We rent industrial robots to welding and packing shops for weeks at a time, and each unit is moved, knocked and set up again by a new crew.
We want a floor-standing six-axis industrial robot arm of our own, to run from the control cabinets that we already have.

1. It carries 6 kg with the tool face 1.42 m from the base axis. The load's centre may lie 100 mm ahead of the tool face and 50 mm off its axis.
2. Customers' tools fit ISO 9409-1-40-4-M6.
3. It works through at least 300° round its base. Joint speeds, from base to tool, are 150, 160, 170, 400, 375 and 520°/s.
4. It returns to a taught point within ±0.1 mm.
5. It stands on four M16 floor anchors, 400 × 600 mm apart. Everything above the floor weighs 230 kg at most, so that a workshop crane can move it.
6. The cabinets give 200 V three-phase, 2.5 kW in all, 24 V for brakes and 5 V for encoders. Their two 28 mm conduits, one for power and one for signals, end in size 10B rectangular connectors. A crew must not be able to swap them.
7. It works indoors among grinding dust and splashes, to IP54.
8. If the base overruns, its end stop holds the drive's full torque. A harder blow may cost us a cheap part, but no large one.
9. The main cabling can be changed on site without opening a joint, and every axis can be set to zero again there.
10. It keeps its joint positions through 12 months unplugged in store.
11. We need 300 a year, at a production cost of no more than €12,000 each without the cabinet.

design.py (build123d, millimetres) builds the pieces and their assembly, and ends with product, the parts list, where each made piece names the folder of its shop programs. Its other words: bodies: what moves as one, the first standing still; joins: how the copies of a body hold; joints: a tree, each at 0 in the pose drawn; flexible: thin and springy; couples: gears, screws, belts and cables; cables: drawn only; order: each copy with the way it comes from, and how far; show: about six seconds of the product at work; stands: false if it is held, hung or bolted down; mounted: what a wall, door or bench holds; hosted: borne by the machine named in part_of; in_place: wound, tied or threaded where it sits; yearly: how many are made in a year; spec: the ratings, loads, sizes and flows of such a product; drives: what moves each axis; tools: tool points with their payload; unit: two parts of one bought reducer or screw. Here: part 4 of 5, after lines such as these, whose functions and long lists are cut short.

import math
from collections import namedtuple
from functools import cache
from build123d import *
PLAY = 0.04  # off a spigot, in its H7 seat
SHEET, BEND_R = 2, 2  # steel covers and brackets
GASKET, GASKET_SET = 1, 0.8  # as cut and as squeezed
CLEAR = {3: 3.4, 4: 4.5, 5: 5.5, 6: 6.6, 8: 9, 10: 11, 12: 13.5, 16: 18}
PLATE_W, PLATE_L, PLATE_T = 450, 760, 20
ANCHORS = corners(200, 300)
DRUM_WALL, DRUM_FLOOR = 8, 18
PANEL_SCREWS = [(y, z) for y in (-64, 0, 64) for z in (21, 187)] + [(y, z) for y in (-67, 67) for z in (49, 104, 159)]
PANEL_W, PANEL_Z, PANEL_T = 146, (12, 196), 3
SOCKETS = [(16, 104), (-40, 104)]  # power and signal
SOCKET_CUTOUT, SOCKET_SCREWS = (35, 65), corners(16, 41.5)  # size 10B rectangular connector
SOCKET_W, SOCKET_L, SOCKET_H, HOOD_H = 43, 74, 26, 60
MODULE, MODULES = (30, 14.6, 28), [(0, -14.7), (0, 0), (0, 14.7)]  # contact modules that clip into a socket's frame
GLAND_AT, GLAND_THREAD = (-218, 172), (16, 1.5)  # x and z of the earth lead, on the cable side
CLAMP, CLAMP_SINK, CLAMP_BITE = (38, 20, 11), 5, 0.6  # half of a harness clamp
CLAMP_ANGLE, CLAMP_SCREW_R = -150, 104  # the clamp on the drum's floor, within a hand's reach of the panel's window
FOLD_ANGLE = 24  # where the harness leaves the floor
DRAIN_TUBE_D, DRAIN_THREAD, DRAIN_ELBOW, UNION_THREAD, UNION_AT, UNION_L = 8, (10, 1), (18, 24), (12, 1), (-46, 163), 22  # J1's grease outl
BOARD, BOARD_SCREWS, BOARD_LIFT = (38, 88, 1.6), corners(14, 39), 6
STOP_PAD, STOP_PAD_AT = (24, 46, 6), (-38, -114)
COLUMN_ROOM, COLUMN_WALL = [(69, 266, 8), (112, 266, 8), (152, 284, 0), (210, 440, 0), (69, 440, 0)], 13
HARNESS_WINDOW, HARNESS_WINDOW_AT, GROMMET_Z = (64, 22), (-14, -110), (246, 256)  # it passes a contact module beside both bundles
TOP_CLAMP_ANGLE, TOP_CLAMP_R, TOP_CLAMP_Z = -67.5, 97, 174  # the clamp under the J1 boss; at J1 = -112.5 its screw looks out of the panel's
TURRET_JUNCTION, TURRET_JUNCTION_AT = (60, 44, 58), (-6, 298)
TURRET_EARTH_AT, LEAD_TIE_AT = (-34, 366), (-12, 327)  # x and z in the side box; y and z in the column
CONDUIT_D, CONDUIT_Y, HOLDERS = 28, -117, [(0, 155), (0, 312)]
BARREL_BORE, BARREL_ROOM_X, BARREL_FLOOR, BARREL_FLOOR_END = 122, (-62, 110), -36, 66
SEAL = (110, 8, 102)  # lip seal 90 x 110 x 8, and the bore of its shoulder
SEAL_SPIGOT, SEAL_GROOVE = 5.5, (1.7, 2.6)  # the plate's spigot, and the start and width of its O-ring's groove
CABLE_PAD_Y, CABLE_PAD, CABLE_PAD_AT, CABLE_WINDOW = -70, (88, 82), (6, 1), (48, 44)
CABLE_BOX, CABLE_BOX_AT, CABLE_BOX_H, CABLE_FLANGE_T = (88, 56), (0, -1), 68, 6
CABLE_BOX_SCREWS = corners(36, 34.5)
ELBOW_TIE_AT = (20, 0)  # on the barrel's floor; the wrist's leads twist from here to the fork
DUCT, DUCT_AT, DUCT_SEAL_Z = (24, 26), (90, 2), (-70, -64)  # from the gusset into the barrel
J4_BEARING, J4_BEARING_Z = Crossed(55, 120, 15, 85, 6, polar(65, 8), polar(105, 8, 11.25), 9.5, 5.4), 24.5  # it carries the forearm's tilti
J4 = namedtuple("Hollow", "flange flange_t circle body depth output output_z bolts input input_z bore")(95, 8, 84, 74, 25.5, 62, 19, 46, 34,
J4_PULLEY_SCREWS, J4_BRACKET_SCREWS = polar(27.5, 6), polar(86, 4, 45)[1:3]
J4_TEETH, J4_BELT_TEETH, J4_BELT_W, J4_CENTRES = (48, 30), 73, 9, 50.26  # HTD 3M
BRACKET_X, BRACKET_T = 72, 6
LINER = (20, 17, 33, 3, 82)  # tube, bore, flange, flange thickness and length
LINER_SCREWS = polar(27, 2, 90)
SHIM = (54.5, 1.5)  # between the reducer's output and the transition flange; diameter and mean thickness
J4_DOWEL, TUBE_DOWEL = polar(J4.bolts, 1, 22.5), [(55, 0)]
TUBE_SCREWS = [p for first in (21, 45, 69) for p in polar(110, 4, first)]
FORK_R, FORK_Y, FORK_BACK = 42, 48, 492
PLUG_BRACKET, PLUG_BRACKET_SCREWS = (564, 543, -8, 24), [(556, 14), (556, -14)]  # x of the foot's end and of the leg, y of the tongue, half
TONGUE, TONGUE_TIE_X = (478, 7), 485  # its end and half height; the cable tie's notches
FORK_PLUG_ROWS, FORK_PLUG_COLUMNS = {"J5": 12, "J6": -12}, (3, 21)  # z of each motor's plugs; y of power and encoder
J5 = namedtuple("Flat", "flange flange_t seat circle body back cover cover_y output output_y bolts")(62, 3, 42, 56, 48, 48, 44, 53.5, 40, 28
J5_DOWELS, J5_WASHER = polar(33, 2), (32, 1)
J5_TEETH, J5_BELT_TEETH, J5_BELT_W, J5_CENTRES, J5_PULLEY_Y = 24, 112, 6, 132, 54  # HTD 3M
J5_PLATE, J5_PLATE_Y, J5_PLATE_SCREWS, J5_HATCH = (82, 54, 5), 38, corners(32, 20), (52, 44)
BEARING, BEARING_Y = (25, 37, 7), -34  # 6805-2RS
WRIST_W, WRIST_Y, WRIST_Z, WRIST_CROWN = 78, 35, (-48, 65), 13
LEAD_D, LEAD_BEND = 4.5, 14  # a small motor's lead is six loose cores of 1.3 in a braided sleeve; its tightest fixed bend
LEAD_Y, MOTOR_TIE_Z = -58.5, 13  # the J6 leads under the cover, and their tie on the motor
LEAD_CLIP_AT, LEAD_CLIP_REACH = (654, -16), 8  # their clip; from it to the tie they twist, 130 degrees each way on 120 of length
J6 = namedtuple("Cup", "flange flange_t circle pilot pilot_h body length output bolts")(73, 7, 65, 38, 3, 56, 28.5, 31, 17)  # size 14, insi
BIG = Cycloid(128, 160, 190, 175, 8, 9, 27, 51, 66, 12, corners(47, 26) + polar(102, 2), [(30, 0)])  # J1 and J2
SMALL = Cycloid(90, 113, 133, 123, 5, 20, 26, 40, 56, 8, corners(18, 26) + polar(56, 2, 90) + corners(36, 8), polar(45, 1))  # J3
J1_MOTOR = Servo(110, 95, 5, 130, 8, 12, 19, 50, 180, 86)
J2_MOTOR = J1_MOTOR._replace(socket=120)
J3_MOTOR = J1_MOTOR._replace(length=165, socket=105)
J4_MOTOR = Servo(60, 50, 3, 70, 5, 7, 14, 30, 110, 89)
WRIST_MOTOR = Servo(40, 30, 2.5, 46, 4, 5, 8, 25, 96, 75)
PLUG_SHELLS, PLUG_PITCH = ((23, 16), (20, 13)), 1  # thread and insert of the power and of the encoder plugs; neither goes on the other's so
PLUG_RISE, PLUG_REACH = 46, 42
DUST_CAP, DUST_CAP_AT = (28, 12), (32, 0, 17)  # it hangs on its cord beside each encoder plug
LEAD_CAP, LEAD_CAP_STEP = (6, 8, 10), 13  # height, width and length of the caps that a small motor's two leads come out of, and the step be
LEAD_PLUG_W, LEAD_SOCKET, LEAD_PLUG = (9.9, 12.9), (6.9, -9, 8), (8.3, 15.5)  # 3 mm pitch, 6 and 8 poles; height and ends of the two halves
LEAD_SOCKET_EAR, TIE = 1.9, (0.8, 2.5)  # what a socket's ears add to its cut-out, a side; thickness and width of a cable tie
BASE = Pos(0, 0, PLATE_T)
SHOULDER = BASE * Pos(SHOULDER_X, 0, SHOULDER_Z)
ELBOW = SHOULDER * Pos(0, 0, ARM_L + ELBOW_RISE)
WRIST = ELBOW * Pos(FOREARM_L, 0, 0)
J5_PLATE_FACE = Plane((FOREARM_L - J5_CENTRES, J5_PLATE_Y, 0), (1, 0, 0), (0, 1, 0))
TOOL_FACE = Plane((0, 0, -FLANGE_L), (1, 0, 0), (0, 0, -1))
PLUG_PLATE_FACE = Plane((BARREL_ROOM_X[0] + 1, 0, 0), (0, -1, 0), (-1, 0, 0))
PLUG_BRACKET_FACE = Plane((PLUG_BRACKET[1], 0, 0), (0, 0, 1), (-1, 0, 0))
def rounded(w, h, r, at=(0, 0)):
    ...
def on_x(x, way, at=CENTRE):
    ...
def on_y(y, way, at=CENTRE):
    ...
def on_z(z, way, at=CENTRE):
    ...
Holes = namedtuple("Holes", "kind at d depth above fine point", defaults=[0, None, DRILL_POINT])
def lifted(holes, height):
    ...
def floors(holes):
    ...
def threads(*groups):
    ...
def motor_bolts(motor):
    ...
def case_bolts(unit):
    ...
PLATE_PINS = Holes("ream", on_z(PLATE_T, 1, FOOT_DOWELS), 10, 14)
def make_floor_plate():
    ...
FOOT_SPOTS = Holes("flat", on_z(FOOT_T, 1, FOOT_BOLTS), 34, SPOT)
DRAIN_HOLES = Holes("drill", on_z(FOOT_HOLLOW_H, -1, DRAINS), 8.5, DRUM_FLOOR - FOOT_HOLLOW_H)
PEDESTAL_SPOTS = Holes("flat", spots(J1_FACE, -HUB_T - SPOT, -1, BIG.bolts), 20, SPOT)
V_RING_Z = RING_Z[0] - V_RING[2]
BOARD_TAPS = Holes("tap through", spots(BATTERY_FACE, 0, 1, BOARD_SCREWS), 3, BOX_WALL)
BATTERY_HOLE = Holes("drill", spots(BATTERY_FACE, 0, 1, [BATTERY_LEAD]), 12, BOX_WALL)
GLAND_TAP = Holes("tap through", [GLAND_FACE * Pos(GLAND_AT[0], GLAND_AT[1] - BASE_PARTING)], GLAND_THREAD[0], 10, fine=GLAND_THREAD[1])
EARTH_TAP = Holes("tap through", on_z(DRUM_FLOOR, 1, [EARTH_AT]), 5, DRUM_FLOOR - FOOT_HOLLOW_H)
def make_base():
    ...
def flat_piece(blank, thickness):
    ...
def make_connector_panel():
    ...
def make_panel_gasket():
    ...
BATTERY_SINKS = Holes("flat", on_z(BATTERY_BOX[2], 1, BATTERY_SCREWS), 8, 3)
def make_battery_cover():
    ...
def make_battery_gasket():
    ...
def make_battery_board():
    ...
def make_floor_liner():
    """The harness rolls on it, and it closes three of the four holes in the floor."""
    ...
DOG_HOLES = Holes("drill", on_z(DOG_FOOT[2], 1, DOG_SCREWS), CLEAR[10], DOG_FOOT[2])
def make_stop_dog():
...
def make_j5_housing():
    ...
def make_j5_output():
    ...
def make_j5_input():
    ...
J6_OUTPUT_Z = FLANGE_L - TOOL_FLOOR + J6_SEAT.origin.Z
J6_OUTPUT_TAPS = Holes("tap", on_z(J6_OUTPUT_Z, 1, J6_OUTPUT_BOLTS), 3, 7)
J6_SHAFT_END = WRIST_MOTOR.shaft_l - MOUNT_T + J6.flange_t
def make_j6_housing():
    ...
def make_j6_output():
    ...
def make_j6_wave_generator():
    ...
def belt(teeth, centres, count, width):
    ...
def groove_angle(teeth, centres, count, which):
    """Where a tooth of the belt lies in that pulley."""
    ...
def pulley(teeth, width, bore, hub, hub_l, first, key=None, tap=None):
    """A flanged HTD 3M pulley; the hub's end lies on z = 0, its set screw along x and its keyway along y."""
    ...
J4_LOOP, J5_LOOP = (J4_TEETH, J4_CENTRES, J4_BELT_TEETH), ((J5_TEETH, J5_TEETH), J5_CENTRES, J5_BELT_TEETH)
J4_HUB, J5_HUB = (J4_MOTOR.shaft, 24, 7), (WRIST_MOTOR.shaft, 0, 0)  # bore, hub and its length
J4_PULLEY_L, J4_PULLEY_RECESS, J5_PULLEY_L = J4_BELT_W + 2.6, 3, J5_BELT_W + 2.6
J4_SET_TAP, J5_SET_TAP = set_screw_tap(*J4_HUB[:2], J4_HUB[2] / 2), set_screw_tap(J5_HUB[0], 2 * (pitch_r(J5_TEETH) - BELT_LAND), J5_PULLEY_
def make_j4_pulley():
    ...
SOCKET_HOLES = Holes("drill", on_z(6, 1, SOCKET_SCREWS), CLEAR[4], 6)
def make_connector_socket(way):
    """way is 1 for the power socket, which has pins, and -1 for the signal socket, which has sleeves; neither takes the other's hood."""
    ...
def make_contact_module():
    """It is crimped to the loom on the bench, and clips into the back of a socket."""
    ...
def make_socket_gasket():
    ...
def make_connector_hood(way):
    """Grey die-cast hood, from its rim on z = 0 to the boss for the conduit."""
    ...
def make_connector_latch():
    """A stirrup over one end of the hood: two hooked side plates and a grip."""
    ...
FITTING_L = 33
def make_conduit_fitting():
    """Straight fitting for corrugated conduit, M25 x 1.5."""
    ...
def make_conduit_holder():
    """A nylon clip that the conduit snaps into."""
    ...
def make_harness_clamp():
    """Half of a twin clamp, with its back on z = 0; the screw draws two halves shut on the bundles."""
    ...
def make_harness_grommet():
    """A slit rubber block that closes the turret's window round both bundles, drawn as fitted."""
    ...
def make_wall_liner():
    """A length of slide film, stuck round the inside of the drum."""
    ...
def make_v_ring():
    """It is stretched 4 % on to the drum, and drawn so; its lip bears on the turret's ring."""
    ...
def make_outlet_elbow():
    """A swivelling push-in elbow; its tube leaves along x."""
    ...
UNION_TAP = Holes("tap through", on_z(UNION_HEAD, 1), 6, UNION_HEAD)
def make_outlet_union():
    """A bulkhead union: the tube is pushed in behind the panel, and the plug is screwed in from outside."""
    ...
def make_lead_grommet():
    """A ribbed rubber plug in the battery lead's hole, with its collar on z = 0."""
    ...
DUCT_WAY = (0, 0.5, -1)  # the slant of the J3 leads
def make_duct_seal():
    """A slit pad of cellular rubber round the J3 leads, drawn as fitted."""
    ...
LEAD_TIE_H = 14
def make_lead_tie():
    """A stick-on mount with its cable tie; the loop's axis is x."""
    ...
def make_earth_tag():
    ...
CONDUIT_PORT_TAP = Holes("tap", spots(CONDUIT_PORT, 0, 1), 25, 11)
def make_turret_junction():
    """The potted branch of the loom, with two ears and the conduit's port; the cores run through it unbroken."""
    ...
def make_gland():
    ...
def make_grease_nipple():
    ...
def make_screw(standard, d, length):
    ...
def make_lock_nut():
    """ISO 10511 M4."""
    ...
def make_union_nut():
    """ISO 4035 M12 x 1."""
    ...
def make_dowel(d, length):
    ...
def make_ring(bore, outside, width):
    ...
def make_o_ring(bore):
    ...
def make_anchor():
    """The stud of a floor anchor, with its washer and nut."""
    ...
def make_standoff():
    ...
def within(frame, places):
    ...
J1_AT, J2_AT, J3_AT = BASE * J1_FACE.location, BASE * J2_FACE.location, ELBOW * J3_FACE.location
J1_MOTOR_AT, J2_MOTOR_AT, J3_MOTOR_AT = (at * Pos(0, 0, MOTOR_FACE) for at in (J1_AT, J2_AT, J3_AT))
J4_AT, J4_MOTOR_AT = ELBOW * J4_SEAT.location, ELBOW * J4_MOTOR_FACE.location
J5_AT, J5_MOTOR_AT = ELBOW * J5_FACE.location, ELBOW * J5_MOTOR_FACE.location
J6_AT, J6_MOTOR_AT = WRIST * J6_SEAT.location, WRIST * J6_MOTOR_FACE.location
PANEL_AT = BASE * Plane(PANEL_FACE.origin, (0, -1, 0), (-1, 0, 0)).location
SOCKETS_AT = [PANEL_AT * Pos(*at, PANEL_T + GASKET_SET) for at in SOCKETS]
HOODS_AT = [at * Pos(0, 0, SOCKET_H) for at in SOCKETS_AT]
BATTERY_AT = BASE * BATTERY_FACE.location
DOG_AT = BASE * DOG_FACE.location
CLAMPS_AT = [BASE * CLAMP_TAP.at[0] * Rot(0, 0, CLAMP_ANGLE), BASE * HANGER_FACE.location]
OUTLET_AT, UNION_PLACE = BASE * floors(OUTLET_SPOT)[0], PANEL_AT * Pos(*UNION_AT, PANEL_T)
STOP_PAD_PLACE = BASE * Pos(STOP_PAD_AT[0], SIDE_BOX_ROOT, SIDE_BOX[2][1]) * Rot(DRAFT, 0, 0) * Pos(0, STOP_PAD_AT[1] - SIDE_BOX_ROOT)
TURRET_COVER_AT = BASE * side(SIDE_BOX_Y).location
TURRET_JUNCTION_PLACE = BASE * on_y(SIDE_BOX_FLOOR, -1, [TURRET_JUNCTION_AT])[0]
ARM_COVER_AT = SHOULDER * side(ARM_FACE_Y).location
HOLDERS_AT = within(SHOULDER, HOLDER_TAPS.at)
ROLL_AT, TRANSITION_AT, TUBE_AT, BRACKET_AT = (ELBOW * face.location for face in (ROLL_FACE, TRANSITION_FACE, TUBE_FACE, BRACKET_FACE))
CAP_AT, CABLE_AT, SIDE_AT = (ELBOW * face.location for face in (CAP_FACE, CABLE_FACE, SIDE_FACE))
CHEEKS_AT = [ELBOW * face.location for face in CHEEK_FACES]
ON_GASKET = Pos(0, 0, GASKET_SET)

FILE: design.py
BATTERY_SEALS_AT = within(BATTERY_AT * ON_GASKET, floors(BATTERY_SINKS))
J4_PULLEY_AT = J4_AT * Pos(0, 0, J4.input_z + J4_PULLEY_RECESS - J4_PULLEY_L)
J4_MOTOR_PULLEY_AT = J4_PULLEY_AT * Pos(J4_CENTRES, 0, -J4_HUB[2])
J5_BELT_AT = J5_AT * Pos(-J5_CENTRES, 0, J5_PULLEY_Y)
J5_PULLEYS_AT = [J5_BELT_AT * Pos(u, 0, 0) * Rot(0, 0, -90) for u in (0, J5_CENTRES)]
J5_PLATE_AT = ELBOW * J5_PLATE_FACE.location
BEARING_AT, J4_BEARING_AT = WRIST * on_y(BEARING_Y, 1)[0], ROLL_AT * Pos(0, 0, J4_BEARING_Z)
WASHER_AT = WRIST * floors(WRIST_SPOT)[0]
LEAD_CLIP_PLACE = ELBOW * LEAD_CLIP_TAP.at[0] * Rot(0, 0, -90)
PLUG_PLATE_AT, PLUG_BRACKET_AT = ELBOW * PLUG_PLATE_FACE.location, ELBOW * PLUG_BRACKET_FACE.location
ELBOW_PLUGS_AT, FORK_PLUGS_AT = ({axis: within(at, on_z(0, 1, pair)) for axis, pair in plugs.items()} for at, plugs in ((PLUG_PLATE_AT, ELBOW_PLUGS), (PLUG_BRACKET_AT, FORK_PLUGS)))
POWER_PLUGS_AT, SIGNAL_PLUGS_AT = zip(*ELBOW_PLUGS_AT.values(), *FORK_PLUGS_AT.values())
MOTOR_TIE_AT = J6_MOTOR_AT * Pos(0, 0, MOTOR_TIE_Z - WRIST_Z[0])
BRACKET_TIE_AT = ELBOW * Plane((TONGUE_TIE_X, PLUG_BRACKET[2], 0), (0, 0, 1), (-1, 0, 0)).location
MODULES_AT = [within(at, on_z(-14, 1, MODULES)) for at in SOCKETS_AT]
TOOL_AT = WRIST * TOOL_FACE.location
FITTINGS_AT = [at * Pos(0, 0, HOOD_H + 8) for at in HOODS_AT] + [CABLE_AT * ON_GASKET * FITTING_AT[0], TURRET_JUNCTION_PLACE * CONDUIT_PORT_TAP.at[0]]
PLUGS_AT = [at * socket for at, motor in ((J1_MOTOR_AT, J1_MOTOR), (J2_MOTOR_AT, J2_MOTOR), (J3_MOTOR_AT, J3_MOTOR)) for socket in motor_sockets(motor)]
PLUGS_AT[2] *= Rot(0, 0, 90)  # J2's power lead leaves straight into the hood
DUST_CAPS_AT = [at * Pos(DUST_CAP_AT) * Rot(0, -90, 0) for at in PLUGS_AT[1::2]]
PORTS_AT = within(BASE, J1_PORTS + J2_PORTS) + within(ELBOW, J3_PORTS)
GLAND_PLACE = BASE * GLAND_TAP.at[0]
EARTHS_AT = [BASE * EARTH_TAP.at[0] * Rot(0, 0, -90), BASE * TURRET_EARTH_TAP.at[0] * Rot(0, 0, -25), ELBOW * ELBOW_EARTH_TAP.at[0] * Rot(0, 0, 180), SHOULDER * ARM_EARTH_TAP.at[0] * Rot(0, 0, 110)]
LEAD_TIES_AT = [BASE * on_x(COLUMN_ROOM[0][0], 1, [LEAD_TIE_AT])[0], ELBOW * Pos(*ELBOW_TIE_AT, BARREL_FLOOR)]


def case_screws(at, unit):
    return within(at, on_z(unit.front, -1, case_bolts(unit)))


def flange_screws(at, motor):
    return within(at, on_z(motor.flange_t, 1, motor_bolts(motor)))


# Cap screws are class 12.9, the others 10.9; all go in with thread locker, the drain plugs and grease nipples with thread sealant.
# The roll ring, the tube's flanges, the trunnion, the J6 mount and the J5 and J6 reducers are bedded in anaerobic flange sealant.
# name: standard, thread, length, places
SCREWS = {
    "Foot bolt": ("ISO4017", 16, 35, within(BASE, floors(FOOT_SPOTS))),
    "Panel screw": ("ISO7380", 5, 12, within(PANEL_AT, on_z(PANEL_T, 1, PANEL_SCREWS))),
    "Socket screw": ("ISO4762", 4, 16, [at * place for at in SOCKETS_AT for place in on_z(-PANEL_T - GASKET_SET, -1, SOCKET_SCREWS)]),
    "Clamp screw": ("ISO4762", 5, 25, [CLAMPS_AT[0] * Pos(0, 0, 2 * CLAMP[2] - CLAMP_SINK)]),
    "Top clamp screw": ("ISO4762", 5, 16, [CLAMPS_AT[1] * Pos(0, 0, 2 * CLAMP[2] - CLAMP_SINK)]),
    "Hanger screw": ("ISO4762", 5, 20, within(CLAMPS_AT[1], HANGER_HOLES.at)),
    "Earth screw": ("ISO4762", 5, 8, [at * Pos(0, 0, 1) for at in EARTHS_AT]),
    "Board screw": ("ISO4762", 3, 6, within(BATTERY_AT, on_z(BOARD_LIFT + BOARD[2], 1, BOARD_SCREWS))),
    "Battery cover screw": ("ISO4762", 4, 40, [at * ON_GASKET for at in BATTERY_SEALS_AT]),
    "J1 output screw": ("ISO4762", 12, 40, within(BASE, floors(PEDESTAL_SPOTS))),
    "J1 case screw": ("ISO4762", 8, 40, case_screws(J1_AT, BIG)),
    "Dog screw": ("ISO4762", 10, 30, within(DOG_AT, DOG_HOLES.at)),
    "J1 motor screw": ("ISO4762", 8, 25, flange_screws(J1_MOTOR_AT, J1_MOTOR)),
    "J2 motor screw": ("ISO4762", 8, 25, flange_screws(J2_MOTOR_AT, J2_MOTOR)),
    "J3 motor screw": ("ISO4762", 8, 25, flange_screws(J3_MOTOR_AT, J3_MOTOR)),
    "Draw screw": ("ISO4762", 6, 55, [at * on_z(GEAR_TIP, -1)[0] for at in (J1_AT, J2_AT, J3_AT)]),
    "J2 case screw": ("ISO4762", 8, 40, case_screws(J2_AT, BIG)),
    "J2 output screw": ("ISO4762", 12, 40, within(SHOULDER, floors(ARM_J2_SPOTS))),
    "Turret junction screw": ("ISO4762", 4, 12, within(BASE, lifted(JUNCTION_TAPS, 3))),
    "Turret cover screw": ("ISO7380", 5, 10, within(BASE, lifted(SIDE_BOX_TAPS, SHEET))),
    "Drain plug": ("ISO7380", 6, 6, within(UNION_PLACE, UNION_TAP.at) + within(SHOULDER, ARM_OUTLET_TAPS.at)),
    "Holder screw": ("ISO7380", 6, 12, [at * Pos(0, 0, 2) for at in HOLDERS_AT]),
    "Arm cover screw": ("ISO7380", 5, 10, within(SHOULDER, lifted(ARM_COVER_TAPS, SHEET))),
    "J3 output screw": ("ISO4762", 8, 30, within(SHOULDER, floors(ARM_J3_SINKS))),
    "J3 case screw": ("ISO4762", 5, 25, case_screws(J3_AT, SMALL)),
    "Seal plate screw": ("ISO4762", 8, 20, within(ELBOW, floors(SEAL_PLATE_SINKS))),
    "Roll ring screw": ("ISO4762", 5, 20, within(ROLL_AT, ROLL_HOLES.at)),
    "Roll ring plug": ("ISO4026", 4, 4, within(ROLL_AT, lifted(ROLL_PORTS, -0.8))),
    "J4 case screw": ("ISO4762", 3, 16, within(J4_AT, on_z(J4.flange_t, 1, J4_CASE_BOLTS))),
    "J4 pulley screw": ("ISO4762", 3, 12, within(J4_PULLEY_AT, on_z(0, -1, J4_PULLEY_SCREWS))),
    "J4 motor screw": ("ISO4762", 5, 20, flange_screws(J4_MOTOR_AT, J4_MOTOR)),
    "J4 set screw": ("ISO4026", 3, 5, within(J4_MOTOR_PULLEY_AT, J4_SET_TAP.at)),
    "Bracket screw": ("ISO4762", 4, 50, within(BRACKET_AT, BRACKET_HOLES.at)),
    "Liner screw": ("ISO4762", 3, 8, within(BRACKET_AT, on_z(-LINER[3], -1, LINER_SCREWS))),
    "Plug plate screw": ("ISO4762", 4, 10, within(ELBOW, lifted(PLUG_PLATE_TAPS, SHEET))),
    "Rear cap screw": ("ISO4762", 4, 16, within(CAP_AT * ON_GASKET, floors(CAP_SINKS))),
    "Side cover screw": ("ISO4762", 4, 16, within(SIDE_AT * ON_GASKET, floors(SIDE_SINKS))),
    "Cable housing screw": ("ISO4762", 4, 14, within(CABLE_AT * ON_GASKET, on_z(CABLE_FLANGE_T, 1, CABLE_BOX_SCREWS))),
    "J4 bearing screw": ("ISO4762", 5, 20, within(J4_BEARING_AT, floors(J4_BEARING_SINKS))),
    "Transition screw": ("ISO4762", 5, 20, within(TRANSITION_AT, TRANSITION_BEARING_HOLES.at)),
    "J4 output screw": ("ISO4762", 4, 30, within(TRANSITION_AT, TRANSITION_HOLES.at)),
    "Tube screw": ("ISO4762", 5, 25, within(TUBE_AT, on_z(TUBE_WAIST[1], 1, TUBE_SCREWS))),
    "Fork screw": ("ISO4762", 5, 45, within(TUBE_AT, on_z(TUBE_WAIST[2], -1, TUBE_SCREWS))),
    "J5 case screw": ("ISO4762", 3, 8, within(ELBOW, lifted(J5_CASE_TAPS, J5.flange_t))),
    "J5 output screw": ("ISO7380", 3, 10, within(WASHER_AT, on_z(J5_WASHER[1], 1, J5_OUTPUT_BOLTS))),
    "J5 motor screw": ("ISO4762", 4, 10, flange_screws(J5_MOTOR_AT, WRIST_MOTOR)),
    "J5 plate screw": ("ISO4762", 4, 12, within(ELBOW, lifted(J5_PLATE_TAPS, J5_PLATE[2]))),
    "J5 set screw": ("ISO4026", 3, 4, [at * place for at in J5_PULLEYS_AT for place in lifted(J5_SET_TAP, 4.5 - J5_SET_TAP.depth)]),
    "Plug bracket screw": ("ISO4762", 3, 8, within(ELBOW, lifted(PLUG_BRACKET_TAPS, SHEET))),
    "Trunnion screw": ("ISO10642", 3, 8, within(CHEEKS_AT[1], TRUNNION_HOLES.at)),
    "Lead clip screw": ("ISO4762", 3, 8, within(ELBOW, lifted(LEAD_CLIP_TAP, LEAD_CLIP_FOOT))),
    "Wrist cover screw": ("ISO4762", 4, 14, [at * ON_GASKET * place for at in CHEEKS_AT for place in floors(WRIST_COVER_SINKS)]),
    "J6 motor screw": ("ISO4762", 4, 12, flange_screws(J6_MOTOR_AT, WRIST_MOTOR)),
    "J6 shaft screw": ("ISO4762", 3, 8, within(J6_AT, on_z(J6_SHAFT_END + 2, 1))),
    "J6 case screw": ("ISO4762", 4, 16, within(J6_AT, on_z(J6.flange_t, 1, J6_CASE_BOLTS))),
    "Mount screw": ("ISO4762", 4, 30, within(WRIST, MOUNT_HOLES.at)),
    "Tool flange screw": ("ISO4762", 3, 8, within(TOOL_AT, TOOL_HOLES.at)),
}
# name: diameter, length, places
DOWELS = {
    "Foot dowel": (10, 24, lifted(PLATE_PINS, -14)),
    "Output dowel": (8, 18, [at * Pos(*p, -9) for at, unit in ((J1_AT, BIG), (J2_AT, BIG), (J3_AT, SMALL)) for p in unit.dowels]),
    "Dog dowel": (12, 30, within(BASE, lifted(TURRET_PINS, -18))),
    "Roll ring dowel": (5, 16, within(ELBOW, lifted(ELBOW_PIN, -8))),
    "J4 dowel": (4, 14, [J4_AT * Pos(*J4_DOWEL[0], J4.output_z - 6)]),
    "Tube dowel": (5, 14, within(TUBE_AT, lifted(TUBE_PINS, -9))),
    "J5 dowel": (4, 10, [J5_AT * Pos(*at, J5.output_y - 3.7) for at in J5_DOWELS]),
    "Mount dowel": (4, 12, within(WRIST, lifted(MOUNT_PINS, -6))),
    "J6 dowel": (3, 8, [J6_AT * Pos(*J6_DOWEL[0], J6_OUTPUT_Z - 4.5)]),
}
# name: bore; those on the reducers' cases and the seal plate are stretched 2 % into their grooves, and drawn so
O_RINGS = {"Motor O-ring": 100, "Output O-ring": OUTPUT_RING, "Big case O-ring": 154, "Small case O-ring": 108, "Seal plate O-ring": 128}


def screws(name):
    *size, places = SCREWS[name]
    return [place * make_screw(*size) for place in places]


def dowels(name):
    *size, places = DOWELS[name]
    return [place * make_dowel(*size) for place in places]


if __name__ == "__main__":
    big_case, big_output, input_gear, big_rotor = cycloid_case(BIG), cycloid_output(BIG), make_input_gear(), servo_rotor(J1_MOTOR, KEY)
    wrist_case, module, fitting, latch = servo_case(WRIST_MOTOR), make_contact_module(), make_conduit_fitting(), make_connector_latch()
    holder, nipple, clamp, nut_bar, lead_tie = make_conduit_holder(), make_grease_nipple(), make_harness_clamp(), make_nut_bar(), make_lead_tie()
    (power_plug, encoder_plug), dust_cap = (motor_plug(*shell) for shell in PLUG_SHELLS), make_dust_cap()
    lead_sockets, lead_plugs = ([half(w) for w in LEAD_PLUG_W] for half in (lead_socket, lead_plug))
    anchor, standoff, wrist_cover, wrist_gasket = make_anchor(), make_standoff(), make_wrist_cover(), make_wrist_gasket()
    socket_gasket, lock_nut, earth_tag, wrist_rotor = make_socket_gasket(), make_lock_nut(), make_earth_tag(), servo_rotor(WRIST_MOTOR, WRIST_KEY)
    j5_pulley = pulley(J5_TEETH, J5_BELT_W, *J5_HUB, groove_angle(*J5_LOOP, 0), WRIST_KEY, J5_SET_TAP)
    assembly = Compound(children=[
        make_floor_plate(),  # Floor plate-1
        *[Pos(*at, PLATE_T) * anchor for at in ANCHORS],  # Floor anchor
        BASE * make_base(),  # Base-1
        BASE * Pos(0, 0, V_RING_Z) * make_v_ring(),  # J1 V-ring-1
        BASE * Pos(0, 0, DRUM_FLOOR) * make_floor_liner(),  # Floor liner-1
        BASE * make_wall_liner(),  # Wall liner-1
        BASE * floors(DRAIN_HOLES)[2] * make_dowel(DRAIN_HOLES.d + 0.5, 10),  # Drain filter-1
        OUTLET_AT * make_outlet_elbow(),  # Outlet elbow-1
        UNION_PLACE * make_outlet_union(),  # Outlet union-1
        UNION_PLACE * on_z(-PANEL_T, -1)[0] * make_union_nut(),  # Union nut-1
        PANEL_AT * Pos(0, 0, -GASKET_SET) * make_panel_gasket(),  # Panel gasket-1
        PANEL_AT * make_connector_panel(),  # Connector panel-1
        *[at * Pos(0, 0, -GASKET_SET) * socket_gasket for at in SOCKETS_AT],  # Socket gasket
        SOCKETS_AT[0] * make_connector_socket(1),  # Connector socket-1
        SOCKETS_AT[1] * make_connector_socket(-1),  # Signal socket-1
        *[at * module for at in MODULES_AT[0]],  # Power module
        *[at * module for at in MODULES_AT[1]],  # Signal module
        *[at * place * lock_nut for at in SOCKETS_AT for place in SOCKET_HOLES.at],  # Socket nut
        HOODS_AT[0] * make_connector_hood(1),  # Connector hood-1
        HOODS_AT[1] * make_connector_hood(-1),  # Signal hood-1
        *[SOCKETS_AT[0] * Rot(0, 0, turn) * latch for turn in (0, 180)],  # Connector latch
        *[SOCKETS_AT[1] * Rot(0, 0, turn) * latch for turn in (0, 180)],  # Signal latch
        *[at * fitting for at in FITTINGS_AT],  # Conduit fitting
        GLAND_PLACE * make_gland(),  # Earth gland-1
        *[BASE * at * standoff for at in BOARD_TAPS.at],  # Standoff
        BATTERY_AT * Pos(0, 0, BOARD_LIFT) * make_battery_board(),  # Battery board-1
        BASE * BATTERY_HOLE.at[0] * make_lead_grommet(),  # Lead grommet-1
        *[at * make_ring(4, 7, GASKET) for at in BATTERY_SEALS_AT],  # Sealing washer
        BATTERY_AT * make_battery_gasket(),  # Battery gasket-1
        BATTERY_AT * ON_GASKET * make_battery_cover(),  # Battery cover-1
        *[at * clamp for at in within(CLAMPS_AT[0], on_z(0, 1)) + [at * on_z(2 * CLAMP[2], -1)[0] for at in CLAMPS_AT]],  # Harness clamp
        CLAMPS_AT[1] * make_clamp_hanger(),  # Clamp hanger-1
        *[at * earth_tag for at in EARTHS_AT],  # Earth tag
        BASE * make_turret(),  # Turret-1
        J1_AT * big_case,  # J1 reducer case-1
        J1_AT * big_output,  # J1 reducer output-1
        J1_AT * input_gear,  # J1 input gear-1
        J1_MOTOR_AT * servo_case(J1_MOTOR),  # J1 motor-1
        J1_MOTOR_AT * big_rotor,  # J1 rotor-1
        DOG_AT * make_stop_dog(),  # Stop dog-1
        BASE * make_harness_grommet(),  # Harness grommet-1
        J2_AT * big_case,  # J2 reducer case-1
        J2_AT * big_output,  # J2 reducer output-1
        J2_AT * input_gear,  # J2 input gear-1
        J2_MOTOR_AT * servo_case(J2_MOTOR),  # J2 motor-1
        J2_MOTOR_AT * big_rotor,  # J2 rotor-1
        STOP_PAD_PLACE * flat_piece(rounded(*STOP_PAD[:2], 3), STOP_PAD[2]),  # J2 buffer-1
        TURRET_JUNCTION_PLACE * make_turret_junction(),  # Turret junction-1

        *[at * lead_tie for at in LEAD_TIES_AT],  # Lead tie
        TURRET_COVER_AT * make_turret_cover(),  # Turret cover-1
        SHOULDER * make_upper_arm(),  # Upper arm-1
        *[at * holder for at in HOLDERS_AT],  # Conduit holder
        ARM_COVER_AT * make_arm_cover(),  # Arm cover-1
        ELBOW * make_elbow(),  # Elbow-1
        J3_AT * cycloid_case(SMALL),  # J3 reducer case-1
        J3_AT * cycloid_output(SMALL),  # J3 reducer output-1
        J3_AT * input_gear,  # J3 input gear-1
        J3_MOTOR_AT * servo_case(J3_MOTOR),  # J3 motor-1
        J3_MOTOR_AT * servo_rotor(J3_MOTOR, KEY),  # J3 rotor-1
        ELBOW * make_seal_plate(),  # Seal plate-1
        ELBOW * SEAL_FACE.location * Pos(0, 0, SEAL_GROOVE[0] + SEAL_GROOVE[1] / 2) * make_o_ring(groove_d(J3_MOUTH.d)),  # Seal plate O-ring-1
        ELBOW * floors(SEAL_SEAT)[0] * make_ring(SMALL.output - PLAY, *SEAL[:2]),  # J3 lip seal-1
        *[at * Pos(0, 0, 0.55) * make_o_ring(O_RINGS["Motor O-ring"]) for at in (J1_MOTOR_AT, J2_MOTOR_AT, J3_MOTOR_AT)],  # Motor O-ring
        *[at * Pos(0, 0, 0.55) * make_o_ring(OUTPUT_RING) for at in (J1_AT, J2_AT, J3_AT)],  # Output O-ring
        *[at * Pos(0, 0, BIG.seat + 7) * make_o_ring(groove_d(BIG.body - PLAY)) for at in (J1_AT, J2_AT)],  # Big case O-ring
        J3_AT * Pos(0, 0, SMALL.seat + 7) * make_o_ring(groove_d(SMALL.body - PLAY)),  # Small case O-ring-1
        *[at * power_plug for at in PLUGS_AT[::2]],  # Motor plug
        *[at * encoder_plug for at in PLUGS_AT[1::2]],  # Encoder plug
        *[at * dust_cap for at in DUST_CAPS_AT],  # Dust cap
        *[at * nipple for at in PORTS_AT],  # Grease nipple
        ELBOW * make_duct_seal(),  # Duct seal-1
        CAP_AT * make_cap_gasket(),  # Cap gasket-1
        CAP_AT * ON_GASKET * make_rear_cap(),  # Rear cap-1
        SIDE_AT * make_side_gasket(),  # Side gasket-1
        SIDE_AT * ON_GASKET * make_side_cover(),  # Side cover-1
        PLUG_PLATE_AT * make_plug_plate(),  # Plug plate-1
        *[at * lead_sockets[0] for at in POWER_PLUGS_AT],  # Power lead socket
        *[at * lead_plugs[0] for at in POWER_PLUGS_AT],  # Power lead plug
        *[at * lead_sockets[1] for at in SIGNAL_PLUGS_AT],  # Signal lead socket
        *[at * lead_plugs[1] for at in SIGNAL_PLUGS_AT],  # Signal lead plug
        CABLE_AT * make_housing_gasket(),  # Housing gasket-1
        CABLE_AT * ON_GASKET * make_cable_housing(),  # Cable housing-1
        ROLL_AT * make_roll_ring(),  # Roll ring-1
        J4_AT * make_j4_housing(),  # J4 reducer housing-1
        J4_AT * make_j4_output(),  # J4 reducer output-1
        J4_AT * make_j4_input(),  # J4 reducer input-1
        J4_PULLEY_AT * make_j4_pulley(),  # J4 pulley-1
        J4_PULLEY_AT * Pos(0, 0, J4_PULLEY_L / 2) * belt(*J4_LOOP, J4_BELT_W),  # J4 belt-1
        J4_MOTOR_PULLEY_AT * pulley(J4_TEETH[1], J4_BELT_W, *J4_HUB, groove_angle(*J4_LOOP, 1), J4_KEY, J4_SET_TAP),  # J4 motor pulley-1
        J4_MOTOR_AT * servo_case(J4_MOTOR),  # J4 motor-1
        J4_MOTOR_AT * Rot(0, 0, 90) * servo_rotor(J4_MOTOR, J4_KEY),  # J4 rotor-1
        BRACKET_AT * make_j4_bracket(),  # J4 bracket-1
        *[BRACKET_AT * Pos(J4_CENTRES, way * NUT_BAR_U, BRACKET_T) * nut_bar for way in (1, -1)],  # Nut bar
        BRACKET_AT * make_cable_liner(),  # Cable liner-1
        J4_BEARING_AT * crossed_ring(J4_BEARING.outside, 1, J4_BEARING_SINKS, Holes("drill", J4_BEARING_SINKS.at, CLEAR[5], J4_BEARING.width)),  # J4 bearing outer ring-1
        J4_BEARING_AT * crossed_ring(J4_BEARING.bore, -1, J4_BEARING_TAPS),  # J4 bearing inner ring-1
        TRANSITION_AT * Pos(0, 0, -SHIM[1]) * make_j4_shim(),  # J4 shim-1
        TRANSITION_AT * make_transition_flange(),  # Transition flange-1
        TUBE_AT * make_forearm_tube(),  # Forearm tube-1
        ELBOW * make_wrist_fork(),  # Wrist fork-1
        *[at * wrist_gasket for at in CHEEKS_AT],  # Wrist gasket
        *[at * ON_GASKET * wrist_cover for at in CHEEKS_AT],  # Wrist cover
        J5_AT * make_j5_housing(),  # J5 reducer housing-1
        J5_AT * make_j5_output(),  # J5 reducer output-1
        J5_AT * make_j5_input(),  # J5 reducer input-1
        J5_MOTOR_AT * wrist_case,  # J5 motor-1
        J5_MOTOR_AT * Rot(0, 0, 180) * wrist_rotor,  # J5 rotor-1
        J5_PLATE_AT * make_j5_motor_plate(),  # J5 motor plate-1
        *[at * j5_pulley for at in J5_PULLEYS_AT],  # J5 pulley
        J5_BELT_AT * Pos(0, 0, J5_PULLEY_L / 2) * belt(*J5_LOOP, J5_BELT_W),  # J5 belt-1
        CHEEKS_AT[1] * make_trunnion(),  # Trunnion-1
        ELBOW * make_plug_bracket(),  # Plug bracket-1
        BRACKET_TIE_AT * make_bracket_tie(),  # Bracket tie-1
        MOTOR_TIE_AT * make_motor_tie(),  # Motor tie-1
        LEAD_CLIP_PLACE * make_lead_clip(),  # Lead clip-1
        WASHER_AT * make_output_washer(),  # Output washer-1
        BEARING_AT * make_ring(BEARING[0], 28.8, BEARING[2]),  # Bearing inner ring-1
        BEARING_AT * make_ring(28.9, *BEARING[1:]),  # Bearing outer ring-1
        WRIST * make_wrist_body(),  # Wrist body-1
        WRIST * make_j6_mount(),  # J6 mount-1
        J6_MOTOR_AT * wrist_case,  # J6 motor-1
        J6_MOTOR_AT * wrist_rotor,  # J6 rotor-1
        J6_AT * make_j6_housing(),  # J6 reducer housing-1
        J6_AT * make_j6_output(),  # J6 reducer output-1
        J6_AT * make_j6_wave_generator(),  # J6 wave generator-1
        TOOL_AT * make_tool_flange(),  # Tool flange-1
        *screws("Foot bolt"),  # Foot bolt
        *screws("Panel screw"),  # Panel screw
        *screws("Socket screw"),  # Socket screw
        *screws("Clamp screw"),  # Clamp screw
        *screws("Top clamp screw"),  # Top clamp screw
        *screws("Hanger screw"),  # Hanger screw
        *screws("Earth screw"),  # Earth screw
        *screws("Board screw"),  # Board screw
        *screws("Battery cover screw"),  # Battery cover screw
        *screws("J1 output screw"),  # J1 output screw
        *screws("J1 case screw"),  # J1 case screw
        *screws("Dog screw"),  # Dog screw
        *screws("J1 motor screw"),  # J1 motor screw
        *screws("J2 motor screw"),  # J2 motor screw
        *screws("J3 motor screw"),  # J3 motor screw
        *screws("Draw screw"),  # Draw screw
        *screws("J2 case screw"),  # J2 case screw
        *screws("J2 output screw"),  # J2 output screw
        *screws("Turret junction screw"),  # Turret junction screw
        *screws("Turret cover screw"),  # Turret cover screw
        *screws("Drain plug"),  # Drain plug
        *screws("Holder screw"),  # Holder screw
        *screws("Arm cover screw"),  # Arm cover screw
        *screws("J3 output screw"),  # J3 output screw
        *screws("J3 case screw"),  # J3 case screw
        *screws("Seal plate screw"),  # Seal plate screw
        *screws("Roll ring screw"),  # Roll ring screw
        *screws("Roll ring plug"),  # Roll ring plug
        *screws("J4 case screw"),  # J4 case screw
        *screws("J4 pulley screw"),  # J4 pulley screw
        *screws("J4 motor screw"),  # J4 motor screw
        *screws("J4 set screw"),  # J4 set screw
        *screws("Bracket screw"),  # Bracket screw
        *screws("Liner screw"),  # Liner screw
        *screws("Plug plate screw"),  # Plug plate screw
        *screws("Rear cap screw"),  # Rear cap screw
        *screws("Side cover screw"),  # Side cover screw
        *screws("Cable housing screw"),  # Cable housing screw
        *screws("J4 bearing screw"),  # J4 bearing screw
        *screws("Transition screw"),  # Transition screw
        *screws("J4 output screw"),  # J4 output screw
        *screws("Tube screw"),  # Tube screw
        *screws("Fork screw"),  # Fork screw
        *screws("J5 case screw"),  # J5 case screw
        *screws("J5 output screw"),  # J5 output screw
        *screws("J5 motor screw"),  # J5 motor screw
        *screws("J5 plate screw"),  # J5 plate screw
        *screws("J5 set screw"),  # J5 set screw
        *screws("Plug bracket screw"),  # Plug bracket screw
        *screws("Trunnion screw"),  # Trunnion screw
        *screws("Lead clip screw"),  # Lead clip screw
        *screws("Wrist cover screw"),  # Wrist cover screw
        *screws("J6 motor screw"),  # J6 motor screw
        *screws("J6 shaft screw"),  # J6 shaft screw
        *screws("J6 case screw"),  # J6 case screw
        *screws("Mount screw"),  # Mount screw
        *screws("Tool flange screw"),  # Tool flange screw
        *dowels("Foot dowel"),  # Foot dowel
        *dowels("Output dowel"),  # Output dowel
        *dowels("Dog dowel"),  # Dog dowel
        *dowels("Roll ring dowel"),  # Roll ring dowel
        *dowels("J4 dowel"),  # J4 dowel
        *dowels("Tube dowel"),  # Tube dowel
        *dowels("J5 dowel"),  # J5 dowel
        *dowels("Mount dowel"),  # Mount dowel
        *dowels("J6 dowel"),  # J6 dowel
    ])


# ================================================================ Product
def every(name, *numbers):
    """The names of the copies of a screw or dowel, or those with the given numbers."""
    return [f"{name}-{k}" for k in numbers or range(1, len({**SCREWS, **DOWELS}[name][-1]) + 1)]


def copies(*names):
    """One copy of each piece, all copies of each screw and dowel."""
    return [copy for name in names for copy in ([name] if name[-1].isdigit() and "-" in name[-3:] else every(name) if name in SCREWS or name in DOWELS else [f"{name}-1"])]


def lead_halves(half, *numbers):
    return every(f"Power lead {half}", *numbers) + every(f"Signal lead {half}", *numbers)


def made(material, finish, *names):
    return {name: {"folder": name.lower().replace(" ", "_"), "material": material, "finish": finish} for name in names}


def bought(name, material, finish, grams, *taps):
    return {"bought": name, "material": material, "finish": finish, "grams": grams, **({"threads": [t for tap in taps for t in (threads(tap) if isinstance(tap, Holes) else tap)]} if taps else {})}


def thread(male, d, pitch, places, length):
    return [{"male": male, "d": d, "pitch": pitch, "from": list(p.position), "to": list((p * Pos(0, 0, length)).position)} for p in places]


def motor_pieces(axis, rating, motor, grams, in_grease=False):
    large = motor.frame > 100
    name = f"{axis} AC servo motor {rating}, 200 V, {motor.frame} frame, 24 V brake, 17-bit absolute encoder, thermal protector" + ", oil-sealed shaft" * in_grease + ", separate flying leads for power and encoder" * (not large)
    sockets = [[t for (d, _), place in zip(PLUG_SHELLS, motor_sockets(motor)) for t in thread(True, d, PLUG_PITCH, [place], 10)]] * large
    return {f"{axis} motor": bought(name, "aluminium", "black paint", round(0.76 * grams), *sockets), f"{axis} rotor": bought(name, "steel", "bright steel", round(0.24 * grams), shaft_tap(motor))}


def cycloid_pieces(axis, rating, unit, grams):
    name = f"{axis} two-stage cycloidal reducer with main bearings, {rating}"
    return {f"{axis} reducer case": bought(name, "alloy steel", "grey steel", round(0.46 * grams)), f"{axis} reducer output": bought(name, "alloy steel", "bright steel", round(0.54 * grams), output_taps(unit)),
            f"{axis} input gear": bought(name, "alloy steel", "bright steel", 260)}


def connector_pieces(which, module, name):
    return {f"{which} socket": bought(name, "aluminium A380", "#b4b7b9 paint", 110), f"{which} hood": bought(name, "aluminium A380", "#b4b7b9 paint", 230, thread(False, 25, 1.5, on_z(HOOD_H + 8, 1), -11)),
            f"{which} latch": bought(name, "steel", "#3a4070 plastic", 25), f"{module} module": bought(name, "PC", GREY, 20)}


def lead_plug_pieces(which, poles):
    name = f"keyed and latched wire-to-wire plug with panel ears, 3 mm pitch, {poles} shrouded poles, 600 V, 13 A"
    return {f"{which} lead {half}": bought(name, "PA6", "black plastic", poles / 4) for half in ("socket", "plug")}


def put(way, travel, *names):
    return {"put": copies(*names), "from": list(way), "travel": travel}


def drive_in(*names):
    """Screws, each along its own axis."""
    steps = []
    for name in names:
        name, *numbers = (name,) if isinstance(name, str) else name
        *_, length, places = SCREWS[name]
        ways = {}
        for k in numbers or range(1, len(places) + 1):
            ways.setdefault(tuple(round(v) for v in Plane(places[k - 1]).z_dir), []).append(f"{name}-{k}")
        steps += [put(way, length + 2, *group) for way, group in ways.items()]
    return steps


def drop_in(name, lift, aside):
    """Screws in the four corners of a flange, with something over them: each comes in from its own corner."""
    places = SCREWS[name][-1]
    middle, ways = sum((p.position for p in places), Vector()) / len(places), {}
    for k, place in enumerate(places, 1):
        ways.setdefault(tuple(0 if abs(v) < 1 else math.copysign(aside, v) for v in place.position - middle), []).append(f"{name}-{k}")
    return [{"put": group, "path": [list(Plane(places[0]).z_dir * lift), list(way)]} for way, group in ways.items()]


def built(name, steps, way, travel):
    return [{"group": name, "steps": steps}, {"put": ["@" + name], "from": list(way), "travel": travel}]


def hinge(name, on, moves, at, span=None):
    return {"name": name, "type": "hinge", "on": on, "moves": moves, "at": list(at.position), "axis": list(Plane(at).z_dir), **({"range": span} if span else {})}


def along(body, frame, *points):
    """Points (x, y, z, direction) of a cable, in a link's frame."""
    turn = Location((0, 0, 0), frame.orientation)
    return [[body, list((frame * Pos(*p[:3])).position), list((turn * Pos(*p[3])).position)] for p in points]


def cable(d, *runs, finish="black rubber"):
    return {"d": d, "finish": finish, "through": [point for run in runs for point in run]}


def into_plug(body, number):
    return along(body, PLUGS_AT[number - 1], (PLUG_REACH, 0, PLUG_RISE, (-1, 0, 0)))


def base_loop(u, place, x):
    """From a socket to the clamp on the drum's floor, through a fold that rolls along the wall as J1 turns, to the clamp on the turret and up into the side box."""
    def round_at(r, angle, z, way=1, rise=0):
        a = math.radians(angle)
        return r * math.cos(a), r * math.sin(a), z, (-way * math.sin(a), way * math.cos(a), rise)

    def fold(turn):
        t = math.radians(turn)
        return round_at(low_r + (top_r - low_r) * turn / 180, FOLD_ANGLE + math.degrees(bend * math.sin(t) / top_r), low + bend * (1 - math.cos(t)), math.cos(t), math.sin(t))

    low_r, low, top_r, top, y = CLAMP_SCREW_R + place, DRUM_FLOOR + CLAMP[2], TOP_CLAMP_R + CLAMP[2], TOP_CLAMP_Z + place, HARNESS_WINDOW_AT[1]
    bend = (top - low) / 2
    clamped = [(place, way * CLAMP[1] / 2, CLAMP[2], Y) for way in (-1, 1)]
    return (along("base", BASE, (SOCKET_BACK, -u, SOCKETS[0][1], X), (-166, -0.8 * u + 2, 67, (0.8, -0.1, -1))) + along("base", CLAMPS_AT[0], *clamped)
            + along("base", BASE, *(round_at(low_r, FOLD_ANGLE - back, low) for back in (135, 90, 45)), *map(fold, (0, 45, 90)))
            + along("turret", BASE, *map(fold, (135, 180)), round_at(top_r, FOLD_ANGLE - 45, top, -1)) + along("turret", CLAMPS_AT[1], *clamped)
            + along("turret", BASE, (x, y, top + (CLAMPS_AT[1] * Pos(*clamped[1][:3])).position.X - x, Z), (x, y, TURRET_JUNCTION_AT[1] - TURRET_JUNCTION[1] / 2, Z)))


def up_the_arm():
    return along("upper arm", SHOULDER, (0, CONDUIT_Y, 135, Z), (0, CONDUIT_Y, 390, Z)) + along("elbow", FITTINGS_AT[2], (0, 0, FITTING_L + 5, DOWN), (0, 0, 12, DOWN))


def branch(k):
    """Where the loom's power (0) or encoder (1) bundle parts into its four leads, beside the plug plate."""
    return along("elbow", ELBOW, (PLUG_PLATE_FACE.origin.X - LEAD_PLUG[1], -44, 8 * k - 4, BACK))


def loom_bundle(k):
    """From the conduit's fitting through the cable housing and its window, and back along the barrel's wall."""
    u, v = 8 * k - 4, 8 * k + 3
    return (along("elbow", CABLE_AT, (u, -38, FITTING_H, Y), (u, -24, FITTING_H, Y), (u, v, 17, DOWN), (u, v, 3, DOWN))
            + along("elbow", ELBOW, (CABLE_PAD_AT[0] + u - 30, -43, CABLE_PAD_AT[1] + v, BACK)) + branch(k))


def loom_lead(axis, k):
    """From the branch, round under the rear cap and into its plug."""
    start, end = Vector(branch(k)[0][1]), (ELBOW_PLUGS_AT[axis][k] * Pos(0, 0, LEAD_PLUG[1])).position
    across = Vector(0, end.Y - start.Y, end.Z - start.Z)
    top = Vector(end.X - min(across.length / 2, 25), start.Y, start.Z) + across / 2
    return branch(k) + along("elbow", Location(), (*top, tuple(across)), (*end, X))


def from_socket(body, at):
    return along(body, at, (0, 0, LEAD_SOCKET[1], DOWN))


def into_cap(body, at, motor, k):
    return along(body, at * lead_caps(motor)[k], (0, 0, LEAD_CAP[2] / 2, DOWN))


def j3_loop(aside):
    """It hangs from the gusset, round to the J3 motor's plugs."""
    return along("elbow", ELBOW, (88 + aside, 34, -88, (0.3, 1, -0.5)), (122 + aside, 88, -164, (0.1, 0.7, -1)), (113 + 0.7 * aside, 130 + 0.7 * aside, -215, (-0.5, 0.9, -0.7)), (86, 156 + aside, -229, (-1, 0.45, -0.1)))


def j3_lead(k, x):
    """From its socket along the barrel's wall, past the J4 bracket and down the duct."""
    aside = 8 * k - 4
    duct = [(x, DUCT_AT[1] - (z - DUCT_SEAL_Z[0]) * DUCT_WAY[1], z, DUCT_WAY) for z in DUCT_SEAL_Z[::-1]]
    return (from_socket("elbow", ELBOW_PLUGS_AT["J3"][k])
            + along("elbow", ELBOW, (36, -31, 8 + 1.8 * aside, (1, -0.4, -0.2)), (x - 12, -49, aside - 15, (1, -0.1, -0.9)), (x, -41, -36, (0.1, 1, -1.1)), (x, -17, -51, (0, 1, -0.4)), *duct)
            + j3_loop(aside) + into_plug("elbow", 5 + k))


def wrist_lead(axis, k):
    """From its socket in the elbow through a tie and the liner, in one of four lanes; it twists along the forearm, as far as the tie on the bracket's tongue."""
    y, z = (k - 0.5) * (LEAD_D + 0.1), (0.5 if axis == "J6" else -0.5) * (LEAD_D + 0.1)
    tied = [(TONGUE_TIE_X + way * TIE[1], PLUG_BRACKET[2] + (k + 0.5) * LEAD_D, math.copysign(LEAD_D / 2, FORK_PLUG_ROWS[axis]), X) for way in (-1, 1)]
    return (from_socket("elbow", ELBOW_PLUGS_AT[axis][k]) + along("elbow", ELBOW, (ELBOW_TIE_AT[0], y, BARREL_FLOOR + LEAD_TIE_H + z, X), (66, y, z, X), (150, y, z, X))
            + along("forearm", ELBOW, (330, z, -y, X), *tied) + along("forearm", FORK_PLUGS_AT[axis][k], (0, 0, LEAD_PLUG[1], DOWN)))


def j6_lead(k):
    """From its socket in the fork, under the J5 motor to the clip, along the cover, in through the trunnion on the J5 axis and up the side of the motor."""
    (clip_x, clip_z), v = LEAD_CLIP_AT, k - 0.5
    lane, flat, cap = clip_z - LEAD_CLIP_REACH, -FORK_Y - LEAD_CLIP_LANES[k], lead_caps(WRIST_MOTOR)[k].position
    throat = -cap.X - LEAD_BEND
    return (from_socket("forearm", FORK_PLUGS_AT["J6"][k])
            + along("forearm", ELBOW, (586 + 6 * k, FORK_PLUG_COLUMNS[k] / 2 - 24, lane, (0.6, -1, -0.1)), (clip_x - 22, flat, lane, X), (clip_x + 4, flat, lane, X))
            + along("forearm", WRIST, (-26, LEAD_Y, v * LEAD_D - 6, (1, 0, 0.35)))
            + along("wrist", WRIST, (v * LEAD_D + 1, throat, -3.5, (0.25, 1, 0.1)), (cap.Y, -cap.X, MOTOR_TIE_Z - TIE[1] / 2, Z)) + into_cap("wrist", J6_MOTOR_AT, WRIST_MOTOR, k))


X, Y, Z, BACK, LEFT, DOWN = (1, 0, 0), (0, 1, 0), (0, 0, 1), (-1, 0, 0), (0, -1, 0), (0, 0, -1)
BLUE, GREY, EARTH = "#0f62b4 paint", "grey plastic", "green and yellow plastic"
RATIOS = {"J1": 121, "J2": 121, "J3": 323 / 3, "J4": 50, "J5": 80, "J6": 50}
J4_UNIT, J5_UNIT, J6_UNIT = "hollow-shaft strain wave reducer, size 20, 50 to 1, 25 N m, bore 21", "strain wave reducer, flat unit 17 with input shaft, 80 to 1, 16 N m", "strain wave reducer, high-torque unit 14, 50 to 1, 7 N m"
CONNECTOR = "coded modular power connector size 10B with two latches and earth, male, three clip-in modules of 3 poles of 40 A and 4 of 10 A, 250 V, IP65"
SIGNAL_CONNECTOR = "coded modular signal connector size 10B with two latches, female, three clip-in modules of 12 poles of 10 A, IP65"
CROSSED_BEARING, BALL_BEARING = "bolted crossed roller bearing 55 x 120 x 15, static 29.5 kN, sealed", "ball bearing 6805-2RS, 25 x 37 x 7, sealed"
JUNCTION_X, JUNCTION_Z = TURRET_JUNCTION_AT
JUNCTION_SIDES = (JUNCTION_X - TURRET_JUNCTION[0] / 2, JUNCTION_X + TURRET_JUNCTION[0] / 2)
TIE_X = COLUMN_ROOM[0][0] + LEAD_TIE_H
SOCKET_BACK = MODULES_AT[0][0].position.X

product = {
    "name": "Six-axis industrial robot arm",
    "yearly": 300,
    "pieces": {
        **made("mild steel S235", "#8a8070 paint", "Floor plate"),
        **made("ductile iron", BLUE, "Base", "Turret", "Upper arm"),
        **made("aluminium A356", BLUE, "Elbow", "Rear cap", "Side cover", "Cable housing", "Battery cover", "Forearm tube", "Wrist fork", "Wrist cover", "Wrist body"),
        **made("steel DC01", BLUE, "Connector panel", "Turret cover", "Arm cover"),
        **made("mild steel S235", "zinc steel", "J5 motor plate", "Nut bar"),
        **made("steel DC01", "zinc steel", "Output washer", "Plug plate", "Plug bracket"),
        **made("steel C45", "ground steel", "J4 shim"),
        **made("steel C45", "blackened steel", "Roll ring", "Transition flange", "Trunnion", "Tool flange"),
        **made("structural steel S355", "blackened steel", "Stop dog"),
        **made("aluminium 6061-T6", BLUE, "Seal plate"),
        **made("aluminium 6061-T6", "aluminium", "J4 bracket", "J6 mount", "Clamp hanger"),
        **made("PET", "white plastic", "Floor liner"),
        **made("acetal (POM)", "white plastic", "Cable liner"),
        **made("rubber NBR", "black rubber", "Panel gasket", "Battery gasket", "Side gasket", "Cap gasket", "Housing gasket", "Wrist gasket"),
        **made("FR4", "green plastic", "Battery board"),
        **motor_pieces("J1", "1.5 kW, 5 N m, 7 A", J1_MOTOR, 7600, in_grease=True),
        **motor_pieces("J2", "1.5 kW, 5 N m, 7 A", J2_MOTOR, 7600, in_grease=True),
        **motor_pieces("J3", "750 W, 2.4 N m, 4 A", J3_MOTOR, 5400, in_grease=True),
        **motor_pieces("J4", "200 W, 0.64 N m, 1.6 A", J4_MOTOR, 1300),
        **motor_pieces("J5", "100 W, 0.32 N m, 1.1 A", WRIST_MOTOR, 560),
        **motor_pieces("J6", "100 W, 0.32 N m, 1.1 A", WRIST_MOTOR, 560, in_grease=True),
        **cycloid_pieces("J1", "size 40, 121 to 1, 412 N m", BIG, 9300),
        **cycloid_pieces("J2", "size 40, 121 to 1, 412 N m", BIG, 9300),
        **cycloid_pieces("J3", "size 25, 107.67 to 1, 245 N m", SMALL, 3800),
        "J4 reducer housing": bought(J4_UNIT, "alloy steel", "grey steel", 938),
        "J4 reducer output": bought(J4_UNIT, "bearing steel", "bright steel", 276, J4_OUTPUT_TAPS),
        "J4 reducer input": bought(J4_UNIT, "alloy steel", "bright steel", 120, J4_INPUT_TAPS),
        "J5 reducer housing": bought(J5_UNIT, "alloy steel", "grey steel", 190),
        "J5 reducer output": bought(J5_UNIT, "bearing steel", "bright steel", 110, J5_OUTPUT_TAPS),
        "J5 reducer input": bought(J5_UNIT, "alloy steel", "bright steel", 70),
        "J6 reducer housing": bought(J6_UNIT, "alloy steel", "bright steel", 370),
        "J6 reducer output": bought(J6_UNIT, "bearing steel", "bright steel", 90, J6_OUTPUT_TAPS),
        "J6 wave generator": bought(J6_UNIT, "bearing steel", "bright steel", 60),
        "J4 pulley": bought("timing pulley HTD 3M, 48 teeth, 9 mm belt, flange bore 21", "aluminium 6061", "aluminium", 36),
        "J4 motor pulley": bought("timing pulley HTD 3M, 30 teeth, 9 mm belt, bore 14 with keyway", "aluminium 6061", "aluminium", 20, J4_SET_TAP),
        "J5 pulley": bought("timing pulley HTD 3M, 24 teeth, 6 mm belt, no hub, bore 8 with keyway", "aluminium 6061", "aluminium", 8, J5_SET_TAP),
        "J4 belt": {**bought("timing belt HTD 3M, 9 wide, endless, 219 long, 73 teeth", "rubber", "black rubber", 5), "flexible": True},
        "J5 belt": {**bought("timing belt HTD 3M, 6 wide, endless, 336 long, 112 teeth", "rubber", "black rubber", 5), "flexible": True},
        "J4 bearing outer ring": bought(CROSSED_BEARING, "bearing steel", "ground steel", 631),
        "J4 bearing inner ring": bought(CROSSED_BEARING, "bearing steel", "ground steel", 369, J4_BEARING_TAPS),
        "Bearing inner ring": bought(BALL_BEARING, "bearing steel", "ground steel", 7),
        "Bearing outer ring": bought(BALL_BEARING, "bearing steel", "ground steel", 15),
        "J3 lip seal": bought("rotary shaft seal 90 x 110 x 8, NBR", "rubber NBR", "black rubber", 45),
        **{name: {"bought": f"ORING {bore}x2"} for name, bore in O_RINGS.items()},
        "J1 V-ring": bought("V-ring axial lip seal, type L, free bore 247, for a 258 mm seat, NBR", "rubber NBR", "black rubber", 30),
        "Wall liner": {**bought("self-adhesive PET slide film, 0.5 thick and 190 wide, from the roll", "PET", "white plastic", 84), "flexible": True},
        "Drain filter": bought("felt filter plug 9 x 10", "felt", "white plastic", 0.3),
        "Outlet elbow": bought("push-in elbow M10 x 1 for 8 mm grease tube, swivelling", "brass", "nickel", 28, thread(True, *DRAIN_THREAD, [Location()], -7)),
        "Outlet union": bought("push-in bulkhead union M12 x 1 for 8 mm grease tube, with an M6 port", "brass", "nickel", 26, thread(True, *UNION_THREAD, [Location()], -UNION_L), UNION_TAP),
        "Union nut": {"bought": "ISO4035 M12x1"},
        "J2 buffer": bought("polyurethane buffer pad 24 x 46 x 6", "TPU", BLUE, 8),

        "Grease nipple": bought("straight cone-head grease nipple M6 x 1", "steel", BLUE, 3, thread(True, 6, 1, [Location()], -5.5)),
        **{name: bought(f"right-angle circular {kind} plug M{d} x {PLUG_PITCH}, keyed, {rating}, IP67", "aluminium", "black paint", 75, thread(False, d, PLUG_PITCH, [Location()], 10.5))
           for (d, _), (name, kind, rating) in zip(PLUG_SHELLS, (("Motor plug", "power", "6 poles of 28 A, 630 V"), ("Encoder plug", "encoder", "7 poles of 5 A, 125 V")))},
        "Dust cap": bought("rubber dust cap on a cord, for an M20 socket", "rubber NBR", "black rubber", 5),
        **lead_plug_pieces("Power", 6),
        **lead_plug_pieces("Signal", 8),
        **connector_pieces("Connector", "Power", CONNECTOR),
        **connector_pieces("Signal", "Signal", SIGNAL_CONNECTOR),
        "Conduit fitting": bought("conduit fitting M25 x 1.5 for 28 mm corrugated conduit", "PA6", "black plastic", 20, thread(True, 25, 1.5, [Location()], -9)),
        "Conduit holder": bought("conduit clip for 28 mm corrugated conduit", "PA6", "black plastic", 8),
        "Earth gland": bought("straight conduit gland M16 x 1.5 for a 10 mm lead", "PA6", "black plastic", 8, thread(True, *GLAND_THREAD, [Location()], -8)),
        "Socket gasket": bought("flat gasket for a size 10B socket, NBR, 1 thick", "rubber NBR", "black rubber", 2),
        "Harness clamp": bought("half shell of a twin cable clamp for 13 and 10 mm bundles", "PA6", "black plastic", 6),
        "Harness grommet": bought("slit cable grommet of cellular rubber, 68 x 26 x 10, for 13 and 10 mm bundles", "foam", "black rubber", 2),
        "Lead clip": bought("nylon saddle clip for two 4.5 mm leads, M3", "PA6", "black plastic", 0.6),
        "Lead grommet": bought("ribbed rubber grommet for a 12 mm hole and a 3 mm lead", "rubber EPDM", "black rubber", 1),
        "Duct seal": bought("slit cable grommet of cellular rubber, 28 x 30 x 6, for 7 and 5 mm leads", "foam", "black rubber", 1),
        "Lead tie": bought("stick-on cable clamp 28 x 28 with a 4.8 mm cable tie", "PA6", "black plastic", 3),
        "Motor tie": {**bought("nylon cable tie, 2.5 wide, for a 40 frame motor and its leads", "PA6", "black plastic", 0.4), "flexible": True},
        "Bracket tie": {**bought("nylon cable tie, 2.5 wide, for four leads", "PA6", "black plastic", 0.2), "flexible": True},
        "Sealing washer": bought("bonded seal M4, 7 across, 1 thick, nitrile", "rubber NBR", "black rubber", 0.2),
        "Socket nut": {"bought": "ISO10511 M4"},
        "Earth tag": bought("toothed lock ring tag M5, crimped on 6 mm2 wire", "copper", "tin", 2),
        "Turret junction": bought("potted branch of the one-piece loom, with an M25 port and no contacts, IP67", "PA6", "black plastic", 140, CONDUIT_PORT_TAP),
        "Standoff": bought("male-female hexagon standoff M3 x 6 + 6, brass", "brass", "brass", 1.5, thread(True, 3, 0.5, [Location()], -6), thread(False, 3, 0.5, on_z(BOARD_LIFT, 1), -5)),
        "Floor anchor": {**bought("floor anchor M16 with nut and washer", "steel", "zinc steel", 115), "hosted": True},  # it goes 125 deep into the concrete and is drawn down to the floor
        **{name: {"bought": f"{standard} M{d}x{length}", "finish": "blackened steel"} for name, (standard, d, length, _) in SCREWS.items()},
        **{name: {"bought": "{} M{}x{}".format(*SCREWS[name]), "finish": BLUE} for name in (
            "Panel screw", "Battery cover screw", "J2 output screw", "J3 output screw", "Turret cover screw", "Arm cover screw", "Rear cap screw", "Side cover screw", "Cable housing screw", "Tube screw", "Fork screw", "Wrist cover screw")},
        "Foot bolt": {"bought": "{} M{}x{}".format(*SCREWS["Foot bolt"]), "finish": "zinc steel"},
